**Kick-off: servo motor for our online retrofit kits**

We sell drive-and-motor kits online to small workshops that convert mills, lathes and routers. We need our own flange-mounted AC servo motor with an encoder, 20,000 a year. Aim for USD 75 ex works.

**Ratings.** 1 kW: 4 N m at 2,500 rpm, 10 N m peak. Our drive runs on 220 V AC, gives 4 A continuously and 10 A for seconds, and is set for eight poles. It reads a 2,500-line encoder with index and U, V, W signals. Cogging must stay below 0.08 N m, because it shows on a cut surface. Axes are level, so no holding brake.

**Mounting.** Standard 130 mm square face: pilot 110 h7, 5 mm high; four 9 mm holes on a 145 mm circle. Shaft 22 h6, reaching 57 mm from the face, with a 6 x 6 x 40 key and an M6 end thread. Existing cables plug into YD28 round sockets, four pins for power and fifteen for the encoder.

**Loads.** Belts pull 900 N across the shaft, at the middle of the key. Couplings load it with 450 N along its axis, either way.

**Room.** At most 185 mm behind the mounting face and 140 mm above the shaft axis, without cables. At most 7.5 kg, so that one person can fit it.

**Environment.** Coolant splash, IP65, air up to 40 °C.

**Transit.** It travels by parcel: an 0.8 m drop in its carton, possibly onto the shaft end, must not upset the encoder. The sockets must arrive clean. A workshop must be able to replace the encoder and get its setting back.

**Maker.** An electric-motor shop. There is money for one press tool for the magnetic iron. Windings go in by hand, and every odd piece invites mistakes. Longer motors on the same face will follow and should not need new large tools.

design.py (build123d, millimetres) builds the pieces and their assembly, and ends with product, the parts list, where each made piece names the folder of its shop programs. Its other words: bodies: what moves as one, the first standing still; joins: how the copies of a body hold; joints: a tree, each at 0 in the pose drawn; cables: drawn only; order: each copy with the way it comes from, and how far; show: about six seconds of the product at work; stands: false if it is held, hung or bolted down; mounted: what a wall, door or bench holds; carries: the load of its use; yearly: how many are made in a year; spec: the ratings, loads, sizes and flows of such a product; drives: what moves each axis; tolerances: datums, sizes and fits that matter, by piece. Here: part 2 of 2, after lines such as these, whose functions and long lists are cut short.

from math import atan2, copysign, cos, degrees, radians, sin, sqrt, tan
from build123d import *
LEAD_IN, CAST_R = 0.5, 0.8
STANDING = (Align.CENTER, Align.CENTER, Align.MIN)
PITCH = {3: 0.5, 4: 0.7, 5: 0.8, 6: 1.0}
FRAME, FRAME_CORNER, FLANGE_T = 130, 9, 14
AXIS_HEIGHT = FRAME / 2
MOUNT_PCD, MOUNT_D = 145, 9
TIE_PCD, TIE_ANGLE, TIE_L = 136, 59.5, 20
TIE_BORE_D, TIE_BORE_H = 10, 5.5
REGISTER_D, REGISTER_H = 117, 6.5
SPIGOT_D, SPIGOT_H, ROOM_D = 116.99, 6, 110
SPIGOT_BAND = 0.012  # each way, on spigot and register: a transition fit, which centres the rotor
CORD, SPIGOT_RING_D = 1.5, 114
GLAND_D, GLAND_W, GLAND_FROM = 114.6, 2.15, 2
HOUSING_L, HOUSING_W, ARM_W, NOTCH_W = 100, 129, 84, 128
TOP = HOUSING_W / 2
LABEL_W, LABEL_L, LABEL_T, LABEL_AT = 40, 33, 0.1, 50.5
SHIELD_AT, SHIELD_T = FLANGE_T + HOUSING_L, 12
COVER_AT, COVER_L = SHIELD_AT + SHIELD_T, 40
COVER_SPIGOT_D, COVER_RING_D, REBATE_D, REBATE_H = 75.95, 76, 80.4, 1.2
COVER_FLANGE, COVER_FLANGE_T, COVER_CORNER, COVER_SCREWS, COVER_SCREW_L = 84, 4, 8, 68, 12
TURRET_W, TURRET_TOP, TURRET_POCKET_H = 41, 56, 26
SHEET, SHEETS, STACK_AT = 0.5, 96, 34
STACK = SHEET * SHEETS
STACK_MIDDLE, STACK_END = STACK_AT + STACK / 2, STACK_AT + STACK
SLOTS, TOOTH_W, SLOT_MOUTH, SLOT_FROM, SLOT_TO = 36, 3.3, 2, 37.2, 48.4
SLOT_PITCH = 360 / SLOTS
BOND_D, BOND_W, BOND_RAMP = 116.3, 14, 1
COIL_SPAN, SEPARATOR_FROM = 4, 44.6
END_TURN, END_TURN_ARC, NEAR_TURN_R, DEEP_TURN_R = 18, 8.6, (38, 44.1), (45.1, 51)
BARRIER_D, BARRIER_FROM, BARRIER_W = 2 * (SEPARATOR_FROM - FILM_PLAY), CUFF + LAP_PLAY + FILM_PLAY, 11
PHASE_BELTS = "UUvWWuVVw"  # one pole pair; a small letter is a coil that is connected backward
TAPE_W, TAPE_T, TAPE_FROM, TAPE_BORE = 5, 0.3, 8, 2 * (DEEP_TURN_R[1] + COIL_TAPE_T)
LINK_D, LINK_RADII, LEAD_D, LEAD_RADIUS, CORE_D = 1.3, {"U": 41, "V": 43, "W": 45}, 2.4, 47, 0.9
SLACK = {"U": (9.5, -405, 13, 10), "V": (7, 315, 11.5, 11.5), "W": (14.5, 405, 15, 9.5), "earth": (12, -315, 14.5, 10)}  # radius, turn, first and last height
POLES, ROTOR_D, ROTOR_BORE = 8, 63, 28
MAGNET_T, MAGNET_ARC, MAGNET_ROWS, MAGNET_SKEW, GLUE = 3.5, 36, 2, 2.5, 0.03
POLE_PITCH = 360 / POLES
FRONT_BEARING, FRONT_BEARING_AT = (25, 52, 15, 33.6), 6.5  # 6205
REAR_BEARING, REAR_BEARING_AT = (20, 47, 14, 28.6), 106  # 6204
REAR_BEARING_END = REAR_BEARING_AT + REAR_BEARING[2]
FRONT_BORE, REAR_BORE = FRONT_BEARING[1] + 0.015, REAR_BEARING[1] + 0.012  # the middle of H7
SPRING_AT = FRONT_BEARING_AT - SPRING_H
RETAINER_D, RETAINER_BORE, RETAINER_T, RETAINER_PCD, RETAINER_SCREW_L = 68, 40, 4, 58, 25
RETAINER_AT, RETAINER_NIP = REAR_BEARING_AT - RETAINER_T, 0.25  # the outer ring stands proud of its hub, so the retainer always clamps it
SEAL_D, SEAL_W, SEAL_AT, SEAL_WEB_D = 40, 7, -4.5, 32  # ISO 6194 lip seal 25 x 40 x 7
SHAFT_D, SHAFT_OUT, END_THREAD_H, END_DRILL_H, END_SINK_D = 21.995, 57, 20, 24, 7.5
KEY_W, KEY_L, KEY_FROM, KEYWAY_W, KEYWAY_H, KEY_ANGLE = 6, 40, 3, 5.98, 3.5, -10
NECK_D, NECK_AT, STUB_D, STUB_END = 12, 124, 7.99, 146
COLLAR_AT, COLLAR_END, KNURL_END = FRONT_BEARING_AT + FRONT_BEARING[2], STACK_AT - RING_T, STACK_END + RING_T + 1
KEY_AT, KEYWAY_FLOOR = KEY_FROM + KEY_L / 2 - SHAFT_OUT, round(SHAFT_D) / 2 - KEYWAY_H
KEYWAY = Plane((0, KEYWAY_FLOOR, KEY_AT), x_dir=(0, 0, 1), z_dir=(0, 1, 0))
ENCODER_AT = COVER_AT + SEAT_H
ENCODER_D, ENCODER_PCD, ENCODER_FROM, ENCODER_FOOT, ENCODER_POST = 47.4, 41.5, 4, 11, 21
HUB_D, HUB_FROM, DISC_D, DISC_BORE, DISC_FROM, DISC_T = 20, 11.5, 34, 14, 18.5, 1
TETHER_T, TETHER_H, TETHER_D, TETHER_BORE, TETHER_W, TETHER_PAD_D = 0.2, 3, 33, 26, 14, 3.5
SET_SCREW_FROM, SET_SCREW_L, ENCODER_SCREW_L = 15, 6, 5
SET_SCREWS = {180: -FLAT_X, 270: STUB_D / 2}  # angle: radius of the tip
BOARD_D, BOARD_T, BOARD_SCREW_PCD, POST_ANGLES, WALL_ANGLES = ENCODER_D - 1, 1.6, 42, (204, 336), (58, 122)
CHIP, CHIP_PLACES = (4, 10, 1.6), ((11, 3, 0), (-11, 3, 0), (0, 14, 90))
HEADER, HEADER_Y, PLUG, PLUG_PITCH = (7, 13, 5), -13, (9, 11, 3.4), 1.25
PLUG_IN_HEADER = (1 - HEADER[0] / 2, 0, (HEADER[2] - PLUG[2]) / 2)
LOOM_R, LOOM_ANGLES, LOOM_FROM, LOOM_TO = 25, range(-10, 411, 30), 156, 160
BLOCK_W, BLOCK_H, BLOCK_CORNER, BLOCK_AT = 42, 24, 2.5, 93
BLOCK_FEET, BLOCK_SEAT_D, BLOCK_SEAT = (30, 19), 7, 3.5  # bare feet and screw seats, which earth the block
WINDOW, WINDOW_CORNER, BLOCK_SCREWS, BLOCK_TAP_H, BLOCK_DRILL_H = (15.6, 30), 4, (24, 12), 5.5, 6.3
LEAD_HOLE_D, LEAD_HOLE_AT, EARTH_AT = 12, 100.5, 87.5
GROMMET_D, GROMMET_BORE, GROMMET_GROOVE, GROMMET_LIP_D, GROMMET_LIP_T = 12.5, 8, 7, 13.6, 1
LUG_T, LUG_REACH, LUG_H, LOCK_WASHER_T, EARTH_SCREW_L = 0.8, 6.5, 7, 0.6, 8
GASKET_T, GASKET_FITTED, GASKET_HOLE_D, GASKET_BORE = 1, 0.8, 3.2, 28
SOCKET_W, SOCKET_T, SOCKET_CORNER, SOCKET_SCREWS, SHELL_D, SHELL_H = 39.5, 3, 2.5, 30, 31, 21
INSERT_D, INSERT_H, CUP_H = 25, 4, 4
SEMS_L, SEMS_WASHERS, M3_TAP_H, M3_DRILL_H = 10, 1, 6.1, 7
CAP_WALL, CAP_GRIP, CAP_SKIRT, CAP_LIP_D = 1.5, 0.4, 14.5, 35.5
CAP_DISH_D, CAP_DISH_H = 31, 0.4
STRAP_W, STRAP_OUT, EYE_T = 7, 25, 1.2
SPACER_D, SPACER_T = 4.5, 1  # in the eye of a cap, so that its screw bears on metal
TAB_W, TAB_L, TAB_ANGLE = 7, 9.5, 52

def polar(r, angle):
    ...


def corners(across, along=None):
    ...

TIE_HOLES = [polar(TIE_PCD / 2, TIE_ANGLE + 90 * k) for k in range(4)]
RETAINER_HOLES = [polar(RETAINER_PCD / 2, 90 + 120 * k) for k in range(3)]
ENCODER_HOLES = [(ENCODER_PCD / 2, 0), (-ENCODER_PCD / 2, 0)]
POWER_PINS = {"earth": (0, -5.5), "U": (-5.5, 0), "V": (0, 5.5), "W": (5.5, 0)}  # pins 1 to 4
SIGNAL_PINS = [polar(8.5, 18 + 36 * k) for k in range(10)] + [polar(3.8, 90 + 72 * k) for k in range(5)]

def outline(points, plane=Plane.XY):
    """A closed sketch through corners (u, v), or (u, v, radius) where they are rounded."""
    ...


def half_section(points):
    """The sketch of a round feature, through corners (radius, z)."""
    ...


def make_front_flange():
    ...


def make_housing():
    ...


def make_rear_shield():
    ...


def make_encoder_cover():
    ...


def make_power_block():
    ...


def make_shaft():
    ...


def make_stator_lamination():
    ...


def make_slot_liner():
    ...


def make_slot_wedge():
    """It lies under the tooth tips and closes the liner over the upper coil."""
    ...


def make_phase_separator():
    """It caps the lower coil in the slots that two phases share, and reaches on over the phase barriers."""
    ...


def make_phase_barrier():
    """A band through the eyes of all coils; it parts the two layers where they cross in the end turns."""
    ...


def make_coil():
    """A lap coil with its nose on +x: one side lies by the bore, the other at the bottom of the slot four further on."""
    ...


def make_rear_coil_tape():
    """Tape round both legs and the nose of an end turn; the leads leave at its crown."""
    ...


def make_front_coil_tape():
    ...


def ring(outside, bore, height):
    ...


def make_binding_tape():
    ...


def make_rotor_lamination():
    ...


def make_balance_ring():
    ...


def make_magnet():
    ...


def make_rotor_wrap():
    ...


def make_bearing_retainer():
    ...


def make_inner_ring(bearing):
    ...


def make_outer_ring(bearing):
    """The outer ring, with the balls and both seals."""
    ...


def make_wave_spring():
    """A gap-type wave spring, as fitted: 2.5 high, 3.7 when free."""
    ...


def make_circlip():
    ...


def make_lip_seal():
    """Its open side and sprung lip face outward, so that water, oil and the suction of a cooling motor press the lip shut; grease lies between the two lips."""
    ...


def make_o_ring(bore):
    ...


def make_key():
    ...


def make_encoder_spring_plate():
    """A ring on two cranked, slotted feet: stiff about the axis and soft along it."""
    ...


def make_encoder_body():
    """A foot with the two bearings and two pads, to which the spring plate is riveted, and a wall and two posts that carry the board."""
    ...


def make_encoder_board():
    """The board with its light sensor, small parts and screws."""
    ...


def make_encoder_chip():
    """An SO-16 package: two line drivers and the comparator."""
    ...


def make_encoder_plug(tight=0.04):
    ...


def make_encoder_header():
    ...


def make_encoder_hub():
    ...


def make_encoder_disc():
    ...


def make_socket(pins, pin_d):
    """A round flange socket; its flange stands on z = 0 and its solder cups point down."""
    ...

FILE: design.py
def make_cap():
    """A dust cap with a pull tab and a strap; the eye at the strap's end lies on z = 0, under a screw of the socket."""
    bore, top = SHELL_D / 2 - CAP_GRIP, SHELL_H + CAP_WALL
    skirt, rim, edge = SHELL_D / 2 + CAP_WALL, SHELL_H - CAP_SKIRT, SOCKET_W / 2
    eye = SOCKET_SCREWS / 2
    with BuildPart() as cap:
        revolve(half_section([(0, SHELL_H), (bore, SHELL_H), (bore, rim + 1), (bore + 0.5, rim), (skirt, rim), (skirt, SHELL_H), (CAP_LIP_D / 2, SHELL_H),
                              (CAP_LIP_D / 2, top, 0.6), (CAP_DISH_D / 2, top), (CAP_DISH_D / 2 - 1, top - CAP_DISH_H), (0, top - CAP_DISH_H)]), Axis.Z)
        inside = STRAP_OUT - CAP_WALL
        strap = [(CAP_DISH_D / 2, top), (STRAP_OUT, top, 7), (STRAP_OUT, 0, 5), (edge, 0), (edge, EYE_T), (inside, EYE_T, 3.5), (inside, SHELL_H, 5.5), (CAP_DISH_D / 2, SHELL_H)]
        extrude(outline(strap, Plane.XZ), STRAP_W / 2, both=True)
        out, up = polar(1, TAB_ANGLE)
        tab = Plane((0.5 - bore, 0, top - CAP_DISH_H), x_dir=(-out, 0, up), z_dir=(-up, 0, -out))
        extrude(outline([(0, -TAB_W / 2), (TAB_L, -TAB_W / 2, 3), (TAB_L, TAB_W / 2, 3), (0, TAB_W / 2)], tab), EYE_T)
        with BuildSketch():
            Polygon((edge - 2.5, -STRAP_W / 2), (edge, -STRAP_W / 2), (edge, eye), (eye, eye), (eye, eye - 6), (edge - 2.5, STRAP_W / 2), align=None)
            with Locations((eye, eye)):
                Circle(edge - eye)
                Circle(SPACER_D / 2, mode=Mode.SUBTRACT)
            Circle(SHELL_D / 2 + 1, mode=Mode.SUBTRACT)
        extrude(amount=EYE_T)
    return cap.part


def make_eye_spacer():
    return ring(SPACER_D, 3.2, SPACER_T)


def make_socket_gasket():
    with BuildPart() as gasket:
        with BuildSketch():
            RectangleRounded(SOCKET_W, SOCKET_W, SOCKET_CORNER)
            Circle(GASKET_BORE / 2, mode=Mode.SUBTRACT)
            with Locations(*corners(SOCKET_SCREWS)):
                Circle(GASKET_HOLE_D / 2, mode=Mode.SUBTRACT)
        extrude(amount=GASKET_T)
    return gasket.part


def gasket_window():
    """Corners of the cross that clears the block's window and is located by its feet."""
    (wide, short), (narrow, long) = [size / 2 + LEAD_IN for size in BLOCK_FEET], [size / 2 for size in WINDOW]
    half = [(narrow, -long, WINDOW_CORNER), (narrow, -short, 0.5), (wide, -short, 0.5), (wide, short, 0.5), (narrow, short, 0.5), (narrow, long, WINDOW_CORNER)]
    return half + [(-x, -y, r) for x, y, r in half]


def make_block_gasket():
    window = outline(gasket_window())
    with BuildPart() as gasket:
        with BuildSketch():
            RectangleRounded(BLOCK_W, BLOCK_W, BLOCK_CORNER)
            add(window, mode=Mode.SUBTRACT)
        extrude(amount=GASKET_T)
    return gasket.part


def make_rating_label():
    with BuildPart() as label:
        with BuildSketch():
            RectangleRounded(LABEL_W, LABEL_L, 1)
        extrude(amount=LABEL_T)
    return label.part


def make_grommet():
    bore, waist, lip, low = GROMMET_BORE / 2, GROMMET_D / 2, GROMMET_LIP_D / 2, -GROMMET_GROOVE - GROMMET_LIP_T
    with BuildPart() as grommet:
        revolve(half_section([(bore, low, 0.4), (waist - LEAD_IN, low), (lip, -GROMMET_GROOVE), (waist, -GROMMET_GROOVE), (waist, 0), (lip, 0),
                              (lip, GROMMET_LIP_T, 0.4), (bore, GROMMET_LIP_T, 0.4)]), Axis.Z)
    return grommet.part


def make_earth_lug():
    with BuildPart() as lug:
        with BuildSketch():
            Circle(4)
            Rectangle(3.4, LUG_REACH, align=(Align.CENTER, Align.MAX))
            Circle(4.3 / 2, mode=Mode.SUBTRACT)
        extrude(amount=LUG_T)
        with Locations((0, -LUG_REACH)):
            Cylinder(1.8, LUG_H, align=STANDING)
    return lug.part


def make_lock_washer():
    with BuildPart() as washer:
        with BuildSketch():
            Circle(4)
            Circle(4.3 / 2, mode=Mode.SUBTRACT)
            with PolarLocations(4, 8):
                Rectangle(2, 0.9, mode=Mode.SUBTRACT)
        extrude(amount=LOCK_WASHER_T)
    return washer.part


def shank(size, length):
    tip = 0.12 * size
    return [(0, -length), (size / 2 - tip, -length), (size / 2, tip - length), (size / 2, 0)]


def make_cap_screw(size, length):
    """ISO 4762."""
    head, key = {3: (5.5, 2.5), 4: (7, 3), 5: (8.5, 4)}[size]
    with BuildPart() as screw:
        revolve(half_section([*shank(size, length), (head / 2, 0), (head / 2, size, size / 10), (0, size)]), Axis.Z)
        with BuildSketch(Plane.XY.offset(size)):
            RegularPolygon(key / 2, 6, major_radius=False)
        extrude(amount=-0.55 * size, mode=Mode.SUBTRACT)
    return screw.part


def make_pan_screw(size, length, washers=0):
    """ISO 7045; with washers, an internal-tooth and a spring washer are captive under its head."""
    head, height = {3: (5.6, 2.4), 4: (8, 3.1)}[size]
    top = washers + height
    stack = [(size, 0), (size, washers / 2), (head / 2 - 0.2, washers / 2), (head / 2 - 0.2, washers)] if washers else []
    with BuildPart() as screw:
        revolve(half_section([*shank(size, length - washers), *stack, (head / 2, washers), (head / 2, top, height * 0.55), (0, top)]), Axis.Z)
        with BuildSketch(Plane.XY.offset(top)):
            Rectangle(size, size / 4)
            Rectangle(size / 4, size)
        extrude(amount=-0.6 * height, mode=Mode.SUBTRACT)
    return screw.part


def make_set_screw():
    """ISO 4026, M3."""
    key, depth = 1.5, 2
    with BuildPart() as screw:
        revolve(half_section([*shank(3, SET_SCREW_L), (0, 0)]), Axis.Z)
        with BuildSketch():
            RegularPolygon(key / 2, 6, major_radius=False)
        extrude(amount=-depth, mode=Mode.SUBTRACT)
    return screw.part


# Places
MOTOR = Plane((0, 0, AXIS_HEIGHT), x_dir=(-1, 0, 0), z_dir=(0, 1, 0)).location
ROTOR = MOTOR * Rot(Z=KEY_ANGLE)
FACING_FRONT = Rot(X=180)
ROOF = AXIS_HEIGHT + TOP
BLOCK = Pos(0, BLOCK_AT, ROOF + GASKET_FITTED)
POWER_SOCKET = BLOCK * Pos(Z=BLOCK_H + GASKET_FITTED)
SIGNAL_SOCKET = Pos(0, COVER_AT + COVER_L / 2, AXIS_HEIGHT + TURRET_TOP + GASKET_FITTED)
UNDER = Pos(Z=-(GASKET_T + GASKET_FITTED) / 2)
BOARD_AT = ENCODER_AT + ENCODER_POST
ON_BOARD = MOTOR * Pos(Z=BOARD_AT + BOARD_T)
SLOT_PLACES = [MOTOR * Rot(Z=k * SLOT_PITCH) * Pos(Z=STACK_MIDDLE) for k in range(SLOTS)]
# The noses of each phase's coils, in the order in which they are linked; the first three lie under the lead hole
NOSES = {phase: [90 + (k - 2) * SLOT_PITCH for k in range(1, SLOTS + 1) if PHASE_BELTS[k % len(PHASE_BELTS)].upper() == phase] for phase in "UVW"}
# For each slot, the coil (phase, number) that lies by the bore, and the one at the bottom
NEAR, DEEP = ({round(angle / SLOT_PITCH + side * COIL_SPAN / 2) % SLOTS: (phase, k + 1) for phase in "UVW" for k, angle in enumerate(NOSES[phase])} for side in (-1, 1))
SHARED_SLOTS = [slot for slot in range(SLOTS) if NEAR[slot][0] != DEEP[slot][0]]
# Single coils and pairs follow each other in turn, so tape on the single ones parts all neighbours of unlike phase
TAPED = {(phase, k + 1): angle for phase in "UVW" for k, angle in enumerate(NOSES[phase]) if not {(angle + step) % 360 for step in (-SLOT_PITCH, SLOT_PITCH)} & {a % 360 for a in NOSES[phase]}}
TURNED_OVER = Rot(Y=180)
# The row and angle of each magnet on the shaft; a north pole lies under the key
POLE_PLACES = {pole: [(row, k * POLE_PITCH + (row - 0.5) * MAGNET_SKEW) for row in range(MAGNET_ROWS) for k in range(first, POLES, 2)] for first, pole in enumerate("NS")}
MAGNET_PLACES = {pole: [ROTOR * Rot(Z=angle - MAGNET_ARC / 2) * Pos(Z=STACK_AT + row * STACK / MAGNET_ROWS) for row, angle in places] for pole, places in POLE_PLACES.items()}

if __name__ == "__main__":
    stator_lamination, rotor_lamination, balance_ring = make_stator_lamination(), make_rotor_lamination(), make_balance_ring()
    slot_liner, slot_wedge, coil, binding_tape, magnet = make_slot_liner(), make_slot_wedge(), make_coil(), make_binding_tape(), make_magnet()
    spigot_ring, socket_gasket, cap, set_screw = make_o_ring(SPIGOT_RING_D), make_socket_gasket(), make_cap(), make_set_screw()
    tie_screw, retainer_screw, cover_screw = make_cap_screw(5, TIE_L), make_cap_screw(4, RETAINER_SCREW_L), make_cap_screw(4, COVER_SCREW_L)
    encoder_screw, sems_screw, encoder_chip = make_cap_screw(3, ENCODER_SCREW_L), make_pan_screw(3, SEMS_L, SEMS_WASHERS), make_encoder_chip()
    phase_separator, phase_barrier, eye_spacer = make_phase_separator(), make_phase_barrier(), make_eye_spacer()
    front_coil_tape, rear_coil_tape = make_front_coil_tape(), make_rear_coil_tape()
    gland = GLAND_FROM + GLAND_W / 2
    sockets = (POWER_SOCKET, SIGNAL_SOCKET)
    assembly = Compound(children=[
        MOTOR * Pos(Z=FLANGE_T) * make_housing(),  # Housing-1
        MOTOR * make_front_flange(),  # Front flange-1
        MOTOR * Pos(Z=SHIELD_AT) * make_rear_shield(),  # Rear shield-1
        MOTOR * Pos(Z=COVER_AT) * make_encoder_cover(),  # Encoder cover-1
        BLOCK * make_power_block(),  # Power block-1
        *[MOTOR * Pos(Z=STACK_AT + k * SHEET) * stator_lamination for k in range(SHEETS)],  # Stator lamination
        *[place * slot_liner for place in SLOT_PLACES],  # Slot liner
        *[place * slot_wedge for place in SLOT_PLACES],  # Slot wedge
        *[SLOT_PLACES[slot] * phase_separator for slot in SHARED_SLOTS],  # Phase separator
        *[MOTOR * Pos(Z=z) * phase_barrier for z in (STACK_AT - BARRIER_FROM - BARRIER_W, STACK_END + BARRIER_FROM)],  # Phase barrier
        *[MOTOR * Rot(Z=angle) * Pos(Z=STACK_MIDDLE) * coil for angle in NOSES["U"]],  # Coil U
        *[MOTOR * Rot(Z=angle) * Pos(Z=STACK_MIDDLE) * coil for angle in NOSES["V"]],  # Coil V
        *[MOTOR * Rot(Z=angle) * Pos(Z=STACK_MIDDLE) * coil for angle in NOSES["W"]],  # Coil W
        *[MOTOR * Rot(Z=angle) * Pos(Z=STACK_MIDDLE) * front_coil_tape for angle in TAPED.values()],  # Front coil tape
        *[MOTOR * Rot(Z=angle) * Pos(Z=STACK_MIDDLE) * rear_coil_tape for angle in TAPED.values()],  # Rear coil tape
        *[MOTOR * Pos(Z=z) * binding_tape for z in (STACK_AT - TAPE_FROM - TAPE_W, STACK_END + TAPE_FROM)],  # Binding tape
        ROTOR * make_shaft(),  # Shaft-1
        ROTOR * KEYWAY.location * make_key(),  # Key-1
        *[ROTOR * Pos(Z=STACK_AT + (k + 1) * SHEET) * TURNED_OVER * rotor_lamination for k in range(SHEETS // 2)],  # Rotor lamination
        *[ROTOR * Pos(Z=STACK_AT + k * SHEET) * rotor_lamination for k in range(SHEETS // 2, SHEETS)],  # Rotor lamination
        *[ROTOR * Pos(Z=z) * balance_ring for z in (COLLAR_END, STACK_END)],  # Balance ring
        *[place * magnet for place in MAGNET_PLACES["N"]],  # Magnet N
        *[place * magnet for place in MAGNET_PLACES["S"]],  # Magnet S
        ROTOR * Pos(Z=STACK_AT) * make_rotor_wrap(),  # Rotor wrap-1
        MOTOR * Pos(Z=FRONT_BEARING_AT) * make_inner_ring(FRONT_BEARING),  # Front bearing inner ring-1
        MOTOR * Pos(Z=FRONT_BEARING_AT) * make_outer_ring(FRONT_BEARING),  # Front bearing outer ring-1
        MOTOR * Pos(Z=REAR_BEARING_AT) * make_inner_ring(REAR_BEARING),  # Rear bearing inner ring-1
        MOTOR * Pos(Z=REAR_BEARING_AT) * make_outer_ring(REAR_BEARING),  # Rear bearing outer ring-1
        MOTOR * Pos(Z=SPRING_AT) * make_wave_spring(),  # Wave spring-1
        MOTOR * Pos(Z=RETAINER_AT) * make_bearing_retainer(),  # Bearing retainer-1
        ROTOR * Pos(Z=REAR_BEARING_END) * make_circlip(),  # Circlip-1
        MOTOR * Pos(Z=SEAL_AT) * make_lip_seal(),  # Lip seal-1
        *[MOTOR * Pos(Z=z) * spigot_ring for z in (FLANGE_T + gland, SHIELD_AT - gland)],  # Spigot O-ring
        MOTOR * Pos(Z=COVER_AT + REBATE_H / 2) * make_o_ring(COVER_RING_D),  # Cover O-ring-1
        MOTOR * Pos(Z=ENCODER_AT) * make_encoder_body(),  # Encoder body-1
        MOTOR * Pos(Z=ENCODER_AT) * make_encoder_spring_plate(),  # Encoder spring plate-1
        MOTOR * Pos(Z=BOARD_AT) * make_encoder_board(),  # Encoder board-1
        ROTOR * Pos(Z=ENCODER_AT) * make_encoder_hub(),  # Encoder hub-1
        MOTOR * Pos(Z=ENCODER_AT + DISC_FROM) * make_encoder_disc(),  # Encoder disc-1
        *[ON_BOARD * Pos(x, y) * Rot(Z=angle) * encoder_chip for x, y, angle in CHIP_PLACES],  # Encoder chip
        ON_BOARD * Pos(Y=HEADER_Y) * make_encoder_header(),  # Encoder header-1
        ON_BOARD * Pos(Y=HEADER_Y) * Pos(PLUG_IN_HEADER) * make_encoder_plug(),  # Encoder plug-1
        *[ROTOR * Rot(Z=angle) * Pos(tip + SET_SCREW_L, 0, ENCODER_AT + SET_SCREW_FROM) * Rot(Y=90) * set_screw for angle, tip in SET_SCREWS.items()],  # Set screw
        POWER_SOCKET * make_socket(POWER_PINS.values(), 3),  # Power socket-1
        SIGNAL_SOCKET * make_socket(SIGNAL_PINS, 1.5),  # Encoder socket-1
        *[socket * Pos(Z=SOCKET_T) * cap for socket in sockets],  # Cap
        *[socket * Pos(*corners(SOCKET_SCREWS)[0], SOCKET_T) * eye_spacer for socket in sockets],  # Eye spacer
        *[socket * UNDER * socket_gasket for socket in sockets],  # Socket gasket
        BLOCK * UNDER * make_block_gasket(),  # Block gasket-1
        Pos(0, LABEL_AT, ROOF) * make_rating_label(),  # Rating label-1
        Pos(0, LEAD_HOLE_AT, ROOF) * make_grommet(),  # Grommet-1
        Pos(0, EARTH_AT, ROOF) * make_earth_lug(),  # Earth lug-1
        Pos(0, EARTH_AT, ROOF + LUG_T) * make_lock_washer(),  # Lock washer-1
        Pos(0, EARTH_AT, ROOF + LUG_T + LOCK_WASHER_T) * make_pan_screw(4, EARTH_SCREW_L),  # Earth screw-1
        *[MOTOR * Pos(x, y, TIE_BORE_H) * FACING_FRONT * tie_screw for x, y in TIE_HOLES],  # Flange screw
        *[MOTOR * Pos(x, y, COVER_AT - TIE_BORE_H) * tie_screw for x, y in TIE_HOLES],  # Shield screw
        *[MOTOR * Pos(x, y, COVER_AT) * retainer_screw for x, y in RETAINER_HOLES],  # Retainer screw
        *[MOTOR * Pos(x, y, COVER_AT + COVER_FLANGE_T) * cover_screw for x, y in corners(COVER_SCREWS)],  # Cover screw
        *[MOTOR * Pos(x, y, ENCODER_AT + TETHER_T) * encoder_screw for x, y in ENCODER_HOLES],  # Encoder screw
        *[BLOCK * Pos(x, y, BLOCK_SEAT) * sems_screw for x, y in corners(*BLOCK_SCREWS)],  # Block screw
        *[socket * Pos(x, y, SOCKET_T + SPACER_T * (k == 0)) * sems_screw for socket in sockets for k, (x, y) in enumerate(corners(SOCKET_SCREWS))],  # Socket screw
    ])


def copies(name, count, first=1):
    return [f"{name}-{k}" for k in range(first, count + 1)]


def coil_name(phase, number):
    return f"Coil {phase}-{number}"


def spot(x, y, z):
    """A point of the motor's own frame, in the product's."""
    return [-x, z, AXIS_HEIGHT + y]


def way(x, y, z):
    return [-x, z, y]


def wire(d, colour, *points):
    return {"d": d, "finish": colour, "through": [["stator", at, heading] for at, heading in points]}


def cup(socket, pin):
    return list((socket * Pos(*pin, -INSERT_H - CUP_H)).position)


FRONT, REAR, UP, DOWN = [0, -1, 0], [0, 1, 0], [0, 0, 1], [0, 0, -1]
NOSE_AT = STACK_END + END_TURN


def link(radius, start, end):
    """A sleeved wire from the nose of one coil to that of another, over the rear end turns."""
    steps = round((end - start) / SLOT_PITCH)
    between = [(spot(*polar(radius, a), NOSE_AT + 1.4), way(*polar(1, a + 90), 0)) for a in (start + k * SLOT_PITCH for k in range(1, steps))]
    return wire(LINK_D, "yellow plastic", (spot(*polar(radius, start), NOSE_AT), way(*polar(1, start + 90), 0.5)), *between,
                (spot(*polar(radius, end), NOSE_AT), way(*polar(1, end + 90), -0.5)))


def slack(lead):
    """From its pin once round the inside of the block, so that the socket comes up for soldering."""
    radius, turn, first, last = SLACK[lead]
    start, steps = degrees(atan2(*POWER_PINS[lead][::-1])), abs(turn) // 45
    points = [(cup(POWER_SOCKET, POWER_PINS[lead]), DOWN)]
    for k in range(steps):
        angle = start + turn * (k + 1) / steps
        x, y = polar(radius, angle)
        points.append(([x, BLOCK_AT + y, ROOF + first + (last - first) * k / (steps - 1)], [*polar(1, angle + copysign(90, turn)), 0]))
    return points


def phase_lead(phase, colour):
    """From the socket down through the grommet to the phase's first coil."""
    x, y = polar(LEAD_RADIUS, NOSES[phase][0])
    through = [(spot(x * 0.3, TOP + height, LEAD_HOLE_AT + LEAD_IN), DOWN) for height in (6, -GROMMET_GROOVE - GROMMET_LIP_T)]
    return wire(LEAD_D, colour, *slack(phase), *through, (spot(x, y, NOSE_AT + 1), way(x * 0.7, y - TOP, 0)))


def signal_core(k, colour):
    """One core of the encoder's loom, from its way in the plug once round the cover to its pin, so that the cover lies beside the motor while the plug goes in."""
    across, deep = (k % 8 - 3.5) * PLUG_PITCH, (k // 8 - 0.5) * PLUG_PITCH
    rise = (LOOM_TO - LOOM_FROM) / (len(LOOM_ANGLES) - 1)
    plug = spot(PLUG_IN_HEADER[0] + PLUG[0], HEADER_Y + across, BOARD_AT + BOARD_T + HEADER[2] / 2 + deep)
    turn = [(spot(*polar(LOOM_R - across, angle), LOOM_FROM + deep + n * rise), way(*polar(1, angle + 90), 0)) for n, angle in enumerate(LOOM_ANGLES)]
    return wire(CORE_D, colour, (plug, way(1, 0, 0)), *turn, (cup(SIGNAL_SOCKET, SIGNAL_PINS[k]), UP))


def put(names, side=None, travel=60, **more):
    step = {"put": [names] if isinstance(names, str) else names, **more}
    return {**step, "from": side, "travel": travel} if side else step


def made(folder, material, finish, **more):
    return {"folder": folder, "material": material, "finish": finish, **more}


def bought(name, material, finish, grams, **more):
    return {"bought": name, "material": material, "finish": finish, "grams": grams, **more}


def fit(diameter, z, size=(-SPIGOT_BAND, SPIGOT_BAND)):
    return {"at": [diameter / 2, 0, z], "size": size}


SPIGOT_LANDS = (GLAND_FROM / 2, SPIGOT_H - 2 * LEAD_IN)
BLACK = "#1b1a1e paint"
COILS = [coil_name(*coil) for coil in NEAR.values()]
COIL_TAPES = {f"{end} coil tape-{k + 1}": coil_name(*coil) for end in ("Front", "Rear") for k, coil in enumerate(TAPED)}
MAGNETS = {f"Magnet {pole}-{k + 1}": place for pole, places in POLE_PLACES.items() for k, place in enumerate(places)}
# The stator's sheets, by how far each lies from the middle of the stack
STATOR_SHEETS = {name: abs(k + 0.5 - SHEETS / 2) * SHEET for k, name in enumerate(copies("Stator lamination", SHEETS))}
ENCODER = "optical hollow-shaft encoder 48 mm with its own bearings and flex mount, for an end play of 0.3 mm, 2500 lines with index and UVW tracks, 5 V 120 mA"
COIL_WIRE = bought("enamelled copper wire 1.0 mm class F, 14 turns", "copper", "copper", 21)
COIL_TAPE = bought("aramid insulating tape 10 mm, class F, half lapped", "fabric", "#e6d9b0 fabric", 0.1)
SEMS = bought("SEMS pan head screw M3 x 10, cross recess, with captive spring washer and internal-tooth earthing washer", "steel", "zinc steel", 1,
              threads=[{"male": True, "d": 3, "pitch": PITCH[3], "from": [0, 0, 0], "to": [0, 0, SEMS_WASHERS - SEMS_L]}])
CORE_COLOURS = ("grey", "red", "black", "blue", "green", "yellow", "blue", "green", "yellow", "brown", "grey", "white", "brown", "grey", "white")

product = {
    "name": "AC servo motor, 130 frame, 1 kW",
    "yearly": 20000,
    "pieces": {
        "Housing": made("housing", "aluminium 6063-T6", "#1b1a1e anodised"),
        "Front flange": made("front_flange", "aluminium A380", "aluminium", inside=BLACK),  # painted black but for its turned faces
        "Rear shield": made("rear_shield", "aluminium A380", BLACK),
        "Encoder cover": made("encoder_cover", "aluminium A380", BLACK),
        "Power block": made("power_block", "aluminium A380", BLACK),
        "Stator lamination": made("stator_lamination", "electrical steel M400-50A", "steel"),
        "Slot liner": made("slot_liner", "PET", "white plastic"),
        "Slot wedge": made("slot_wedge", "PET", "#b5402a plastic"),
        "Phase separator": made("phase_separator", "PET", "white plastic"),
        "Phase barrier": made("phase_barrier", "PET", "white plastic"),
        "Coil U": COIL_WIRE,
        "Coil V": COIL_WIRE,
        "Coil W": COIL_WIRE,
        "Front coil tape": COIL_TAPE,
        "Rear coil tape": COIL_TAPE,
        "Binding tape": bought("polyester binding tape 5 mm", "fabric", "white fabric", 1),
        "Shaft": made("shaft", "steel C45", "steel", threads=[
            {"male": False, "d": 6, "pitch": PITCH[6], "from": [0, 0, -SHAFT_OUT], "to": [0, 0, END_THREAD_H - SHAFT_OUT]}]),
        "Key": bought("DIN 6885 A parallel key 6 x 6 x 40", "steel C45", "steel", 11),
        "Rotor lamination": made("rotor_lamination", "electrical steel M400-50A", "steel"),
        "Balance ring": made("balance_ring", "aluminium 5052-H32", "aluminium"),
        "Magnet N": bought("NdFeB arc magnet N38SH, 24 x 3.5, north pole outward, nickel plated", "NdFeB", "nickel", 13),
        "Magnet S": bought("NdFeB arc magnet N38SH, 24 x 3.5, south pole outward, nickel plated", "NdFeB", "nickel", 13),
        "Rotor wrap": bought("glass-fibre banding tape with epoxy", "glass fibre", "#b7a36a plastic", 8),
        "Front bearing inner ring": {"bought": "BEARING 6205"},
        "Front bearing outer ring": {"bought": "BEARING 6205"},
        "Rear bearing inner ring": {"bought": "BEARING 6204"},
        "Rear bearing outer ring": {"bought": "BEARING 6204"},
        "Wave spring": bought("wave spring 51.8 x 44 x 0.6, free height 3.7, 147 N at 2.5", "spring steel", "blackened steel", 2.7, flexible=True),
        "Bearing retainer": made("bearing_retainer", "structural steel S355", "zinc steel"),
        "Circlip": bought("DIN 471 circlip 20 x 1.2", "spring steel", "blackened steel", 1.3, flexible=True),
        "Lip seal": bought("radial shaft seal TC 25 x 40 x 7 NBR, two lips, greased", "rubber NBR", "black rubber", 8),
        "Spigot O-ring": {"bought": f"ORING {SPIGOT_RING_D}x{CORD}"},
        "Cover O-ring": {"bought": f"ORING {COVER_RING_D}x{CORD}"},
        "Encoder body": bought(ENCODER, "aluminium", "aluminium", 40),
        "Encoder spring plate": bought(ENCODER, "stainless spring steel 301", "steel", 1),
        "Encoder board": bought(ENCODER, "FR4", "green plastic", 9),
        "Encoder hub": bought(ENCODER, "brass", "brass", 24, threads=[
            {"male": False, "d": 3, "pitch": PITCH[3], "from": [*polar(HUB_D / 2, a), SET_SCREW_FROM], "to": [*polar(STUB_D / 2, a), SET_SCREW_FROM]} for a in SET_SCREWS]),
        "Encoder disc": bought(ENCODER, "glass", "chrome", 2),
        "Encoder chip": bought(ENCODER, "epoxy", "black plastic", 0.2),
        "Encoder header": bought(ENCODER, "PA6", "white plastic", 0.4),
        "Encoder plug": bought("keyed plug 2 x 8 ways, 1.25 mm pitch", "PA6", "white plastic", 0.5),
        "Set screw": {"bought": f"ISO4026 M3x{SET_SCREW_L}"},
        "Power socket": bought("YD28 flange socket, 4 pins, 500 V 25 A", "zinc", BLACK, 55),
        "Encoder socket": bought("YD28 flange socket, 15 pins, 5 A", "zinc", BLACK, 55),
        "Cap": made("cap", "rubber EPDM", "black rubber"),
        "Eye spacer": bought("brass spacer 3.2 x 4.5 x 1", "brass", "nickel", 0.07),
        "Socket gasket": made("socket_gasket", "rubber NBR", "black rubber"),
        "Block gasket": made("block_gasket", "rubber NBR", "black rubber"),
        "Rating label": made("rating_label", "PET", "#aeb9cc plastic"),
        "Grommet": bought("silicone grommet for a 12 mm hole in a 7 mm wall, bore 8", "silicone", "black rubber", 0.8),
        "Earth lug": bought("ring terminal M4 for 1 mm2, bent up", "copper", "tin", 0.8),
        "Lock washer": bought("DIN 6797 A toothed lock washer 4.3", "spring steel", "zinc steel", 0.1),
        # Screws are set at 5 N m (M5), 1.5 (M4) and 0.6 (M3); the sockets' at 0.3, which squeezes a gasket of 50 Shore by a fifth
        # Those without a spring or toothed washer take thread locker
        "Earth screw": {"bought": f"ISO7045 M4x{EARTH_SCREW_L}"},
        "Flange screw": {"bought": f"ISO4762 M5x{TIE_L}", "finish": "zinc steel"},
        "Shield screw": {"bought": f"ISO4762 M5x{TIE_L}", "finish": "zinc steel"},
        "Retainer screw": {"bought": f"ISO4762 M4x{RETAINER_SCREW_L}"},
        "Cover screw": {"bought": f"ISO4762 M4x{COVER_SCREW_L}", "finish": "zinc steel"},
        "Encoder screw": {"bought": f"ISO4762 M3x{ENCODER_SCREW_L}"},
        "Block screw": SEMS,
        "Socket screw": SEMS,
    },
    "bodies": {
        "stator": ["Housing-1"],
        "rotor": ["Shaft-1", "Key-1", *copies("Rotor lamination", SHEETS), *copies("Balance ring", 2), *MAGNETS, "Rotor wrap-1", "Front bearing inner ring-1",
                  "Rear bearing inner ring-1", "Circlip-1", "Encoder hub-1", "Encoder disc-1", *copies("Set screw", 2)],
    },
    "joins": [
        # The stator's sheets are laser-welded along six notches; the housing is shrunk over them at 150 C, with class H epoxy in its recess
        *[[f"Stator lamination-{k}", f"Stator lamination-{k + 1}", "weld"] for k in range(1, SHEETS)],
        *[[name, "Housing-1", "press"] for name, off in STATOR_SHEETS.items() if off > BOND_W / 2 + BOND_RAMP],
        *[[name, "Housing-1", "glue"] for name, off in STATOR_SHEETS.items() if off < BOND_W / 2],
        # Varnish bonds the whole winding, with its films and tapes, to all sheets; one neighbour is named for each piece
        *[[name, f"Stator lamination-{SHEETS // 2}", "glue"] for name in copies("Slot liner", SLOTS)],
        *[[coil_name(*NEAR[slot]), f"Slot wedge-{slot + 1}", "glue"] for slot in range(SLOTS)],
        *[[coil_name(*DEEP[slot]), f"Slot liner-{slot + 1}", "glue"] for slot in range(SLOTS)],
        *[[coil_name(*DEEP[slot]), f"Phase separator-{k + 1}", "glue"] for k, slot in enumerate(SHARED_SLOTS)],
        *[[name, coil, "glue"] for name, coil in COIL_TAPES.items()],
        *[[f"{name}-{k + 1}", f"{end} coil tape-1", "glue"] for name in ("Phase barrier", "Binding tape") for k, end in enumerate(("Front", "Rear"))],
        *[[name, "Shaft-1", "press"] for name in (*copies("Rotor lamination", SHEETS), *copies("Balance ring", 2), "Key-1", "Front bearing inner ring-1", "Rear bearing inner ring-1")],
        # A magnet is glued to all the sheets under it; the middle one is named
        *[[name, f"Rotor lamination-{SHEETS // 4 + row * SHEETS // 2}", "glue"] for name, (row, _) in MAGNETS.items()],
        *[["Rotor wrap-1", name, "glue"] for name in MAGNETS],
        ["Circlip-1", "Shaft-1", "snap"],
        ["Lip seal-1", "Front flange-1", "press"],
        ["Grommet-1", "Housing-1", "press"],
        ["Encoder plug-1", "Encoder header-1", "press"],  # held by its contacts and a friction lock
        ["Cap-1", "Power socket-1", "press"],
        ["Cap-2", "Encoder socket-1", "press"],
        ["Rating label-1", "Housing-1", "glue"],
    ],
    "joints": [{"name": "shaft", "type": "hinge", "on": "stator", "moves": "rotor", "at": spot(0, 0, 0), "axis": FRONT}],
    # Direct drive: 12 coils of 14 turns a phase give 68 V per 1,000 rpm and 1.1 N m per ampere; 2,500 rpm rated, 3,000 at most
    "drives": [{"joint": "shaft", "by": ["Coil U-1", "Magnet N-1"], "rated": 4, "peak": 10, "speed": 18000, "brake": False}],
    # Supply, from a servo drive in its own cabinet, which has the fuses, the overload trip and the stop circuit:
    #   three phases, 220 V, 4 A, 10 A peak: power socket (25 A) pins 2, 3, 4, leads of 1 mm2, twelve coils in series each, star point
    #   protective earth: power socket pin 1, lead of 1 mm2, ring lug under its own screw on a bare seat of the housing;
    #     on to the block by its bare feet on that seat, and by four screws with toothed washers on bare spot faces;
    #     on to the socket's shell by three more, whose teeth cut through its paint and whose threads in the block are bare
    #   5 V, 120 mA: encoder socket pins 2 and 3; shield on pin 1; A, B, Z, U, V, W as pairs on pins 4 to 15; loom to the encoder's plug
    "cables": [
        phase_lead("U", "red silicone"),
        phase_lead("V", "blue silicone"),
        phase_lead("W", "black silicone"),
        wire(LEAD_D, "green-yellow silicone", *slack("earth"), ([0, EARTH_AT - LUG_REACH, ROOF + LUG_H], DOWN)),
        *[link(LINK_RADII[phase], a, b) for phase in "UVW" for a, b in zip(NOSES[phase], NOSES[phase][1:])],
        link(LEAD_RADIUS, NOSES["V"][-1], NOSES["W"][-1]),
        link(LEAD_RADIUS, NOSES["W"][-1], NOSES["U"][-1]),
        *[signal_core(k, f"{colour} plastic") for k, colour in enumerate(CORE_COLOURS)],
    ],
    "order": [
        {"group": "stator core", "steps": [
            put("Stator lamination-1"),
            *[put(name, REAR, 10) for name in copies("Stator lamination", SHEETS, 2)],
            put(copies("Slot liner", SLOTS), REAR),
            # Separators and barriers are laid in between the layers as these are wound, and each wedge is drawn in with its coil
            put(copies("Phase separator", len(SHARED_SLOTS)), REAR),
            put(copies("Slot wedge", SLOTS), REAR),
            put("Phase barrier-1", FRONT, 20),
            put("Phase barrier-2", REAR, 20),
            *[put(name, in_place="wound") for name in COILS],
            put(list(COIL_TAPES), in_place="wound"),
            put(copies("Binding tape", 2), in_place="tied"),
        ]},
        {"group": "rotor and shield", "steps": [
            put("Shaft-1"),
            *[put(name, REAR, 120) for name in ("Balance ring-1", *copies("Rotor lamination", SHEETS))],  # the sheets go on as one stack
            *[put(name, way(*polar(1, angle + KEY_ANGLE), 0), 20) for name, (_, angle) in MAGNETS.items()],
            put("Balance ring-2", REAR, 70),
            put("Rotor wrap-1", in_place="wound"),
            put(["Front bearing inner ring-1", "Front bearing outer ring-1"], FRONT, 85),
            put("Bearing retainer-1", REAR),
            put(["Rear bearing inner ring-1", "Rear bearing outer ring-1"], REAR),
            put("Circlip-1", REAR),
            {"group": "shield", "steps": [put("Rear shield-1"), put("Spigot O-ring-2", FRONT, 20)]},
            put("@shield", REAR),
            put(copies("Retainer screw", 3), REAR),
        ]},
        {"group": "flange", "steps": [put("Front flange-1"), put("Spigot O-ring-1", REAR, 20), put("Wave spring-1", REAR, 30)]},
        # The loom is soldered to its socket on the bench, and goes through the turret plug first
        {"group": "cover", "steps": [put("Encoder cover-1"), put("Socket gasket-2", UP), put("Encoder socket-1", UP), put(copies("Socket screw", 8, 6), UP)]},
        put("Housing-1"),
        put("@stator core", REAR, 110),
        put("@rotor and shield", REAR, 180),
        put(copies("Shield screw", 4), REAR),
        put("@flange", FRONT, 90),
        put(copies("Flange screw", 4), FRONT),

        put("Lip seal-1", FRONT, 70),
        put("Key-1", way(*polar(1, 90 + KEY_ANGLE), 0), 20),
        put(["Grommet-1", "Earth lug-1"], UP),
        put("Lock washer-1", UP),
        put("Earth screw-1", UP),
        put("Block gasket-1", UP),
        put("Power block-1", UP),
        put(copies("Block screw", 4), UP),
        put("Socket gasket-1", UP),
        put("Power socket-1", UP),
        put(copies("Socket screw", 4, 2), UP),
        put(["Encoder body-1", "Encoder spring plate-1", "Encoder board-1", "Encoder header-1", *copies("Encoder chip", 3), "Encoder hub-1", "Encoder disc-1"], REAR),
        # The feet of the spring plate lie on their seat, unstrained, while both set screws are tightened
        *[put(f"Set screw-{k + 1}", way(*polar(1, angle + KEY_ANGLE), 0), 30) for k, angle in enumerate(SET_SCREWS)],
        # Direct current from U to V and W holds the rotor at electrical zero; the body is turned in its slots to the U track's edge, and clamped
        put(copies("Encoder screw", 2), REAR),
        put("Encoder plug-1", path=[way(HEADER[0], 0, 0), way(0, 0, 20)]),
        put("Cover O-ring-1", REAR),
        put("@cover", REAR),
        put(copies("Cover screw", 4), REAR),
        put(copies("Cap", 2), UP),
        put(copies("Eye spacer", 2), UP),
        put(["Socket screw-1", "Socket screw-5"], UP),
        put("Rating label-1", UP),
    ],
    "show": [
        {"move": {"shaft": 90}, "seconds": 0.8},
        {"move": {"shaft": 180}, "seconds": 0.8},
        {"move": {"shaft": -180}, "seconds": 1.4},
        {"move": {"shaft": 1440}, "seconds": 3, "steady": True},
    ],
    "carries": [{"on": ["Shaft-1"], "newtons": 900}],
    "tolerances": {
        "Housing": {"features": [fit(REGISTER_D, z) for z in (REGISTER_H / 2, HOUSING_L - REGISTER_H / 2)]},
        "Front flange": {"features": [*[fit(SPIGOT_D, FLANGE_T + z) for z in SPIGOT_LANDS], fit(FRONT_BORE, FLANGE_T, "JS7")]},
        "Rear shield": {"features": [*[fit(SPIGOT_D, -z) for z in SPIGOT_LANDS], fit(REAR_BORE, 0, "JS7")]},
    },
    "stands": False,
    "mounted": ["Front flange-1"],
    "spec": {
        "size": [FRAME, SHAFT_OUT + COVER_AT + COVER_L, None],
        "grams": 6500,
        "volts": 220,
        "watts": 1000,
        "ip": 65,
        "mates": [["Front flange-1", f"PCD {MOUNT_PCD}"], ["Shaft-1", "M6"]],
        "loads": [
            {"on": "Shaft-1", "newtons": 900, "way": [0, 0, -1], "at": spot(0, 0, KEY_AT)},
            {"on": "Shaft-1", "newtons": 450, "way": REAR, "at": spot(0, 0, -SHAFT_OUT)},
            {"joint": "shaft", "newton_metres": 10},
        ],
    },
}
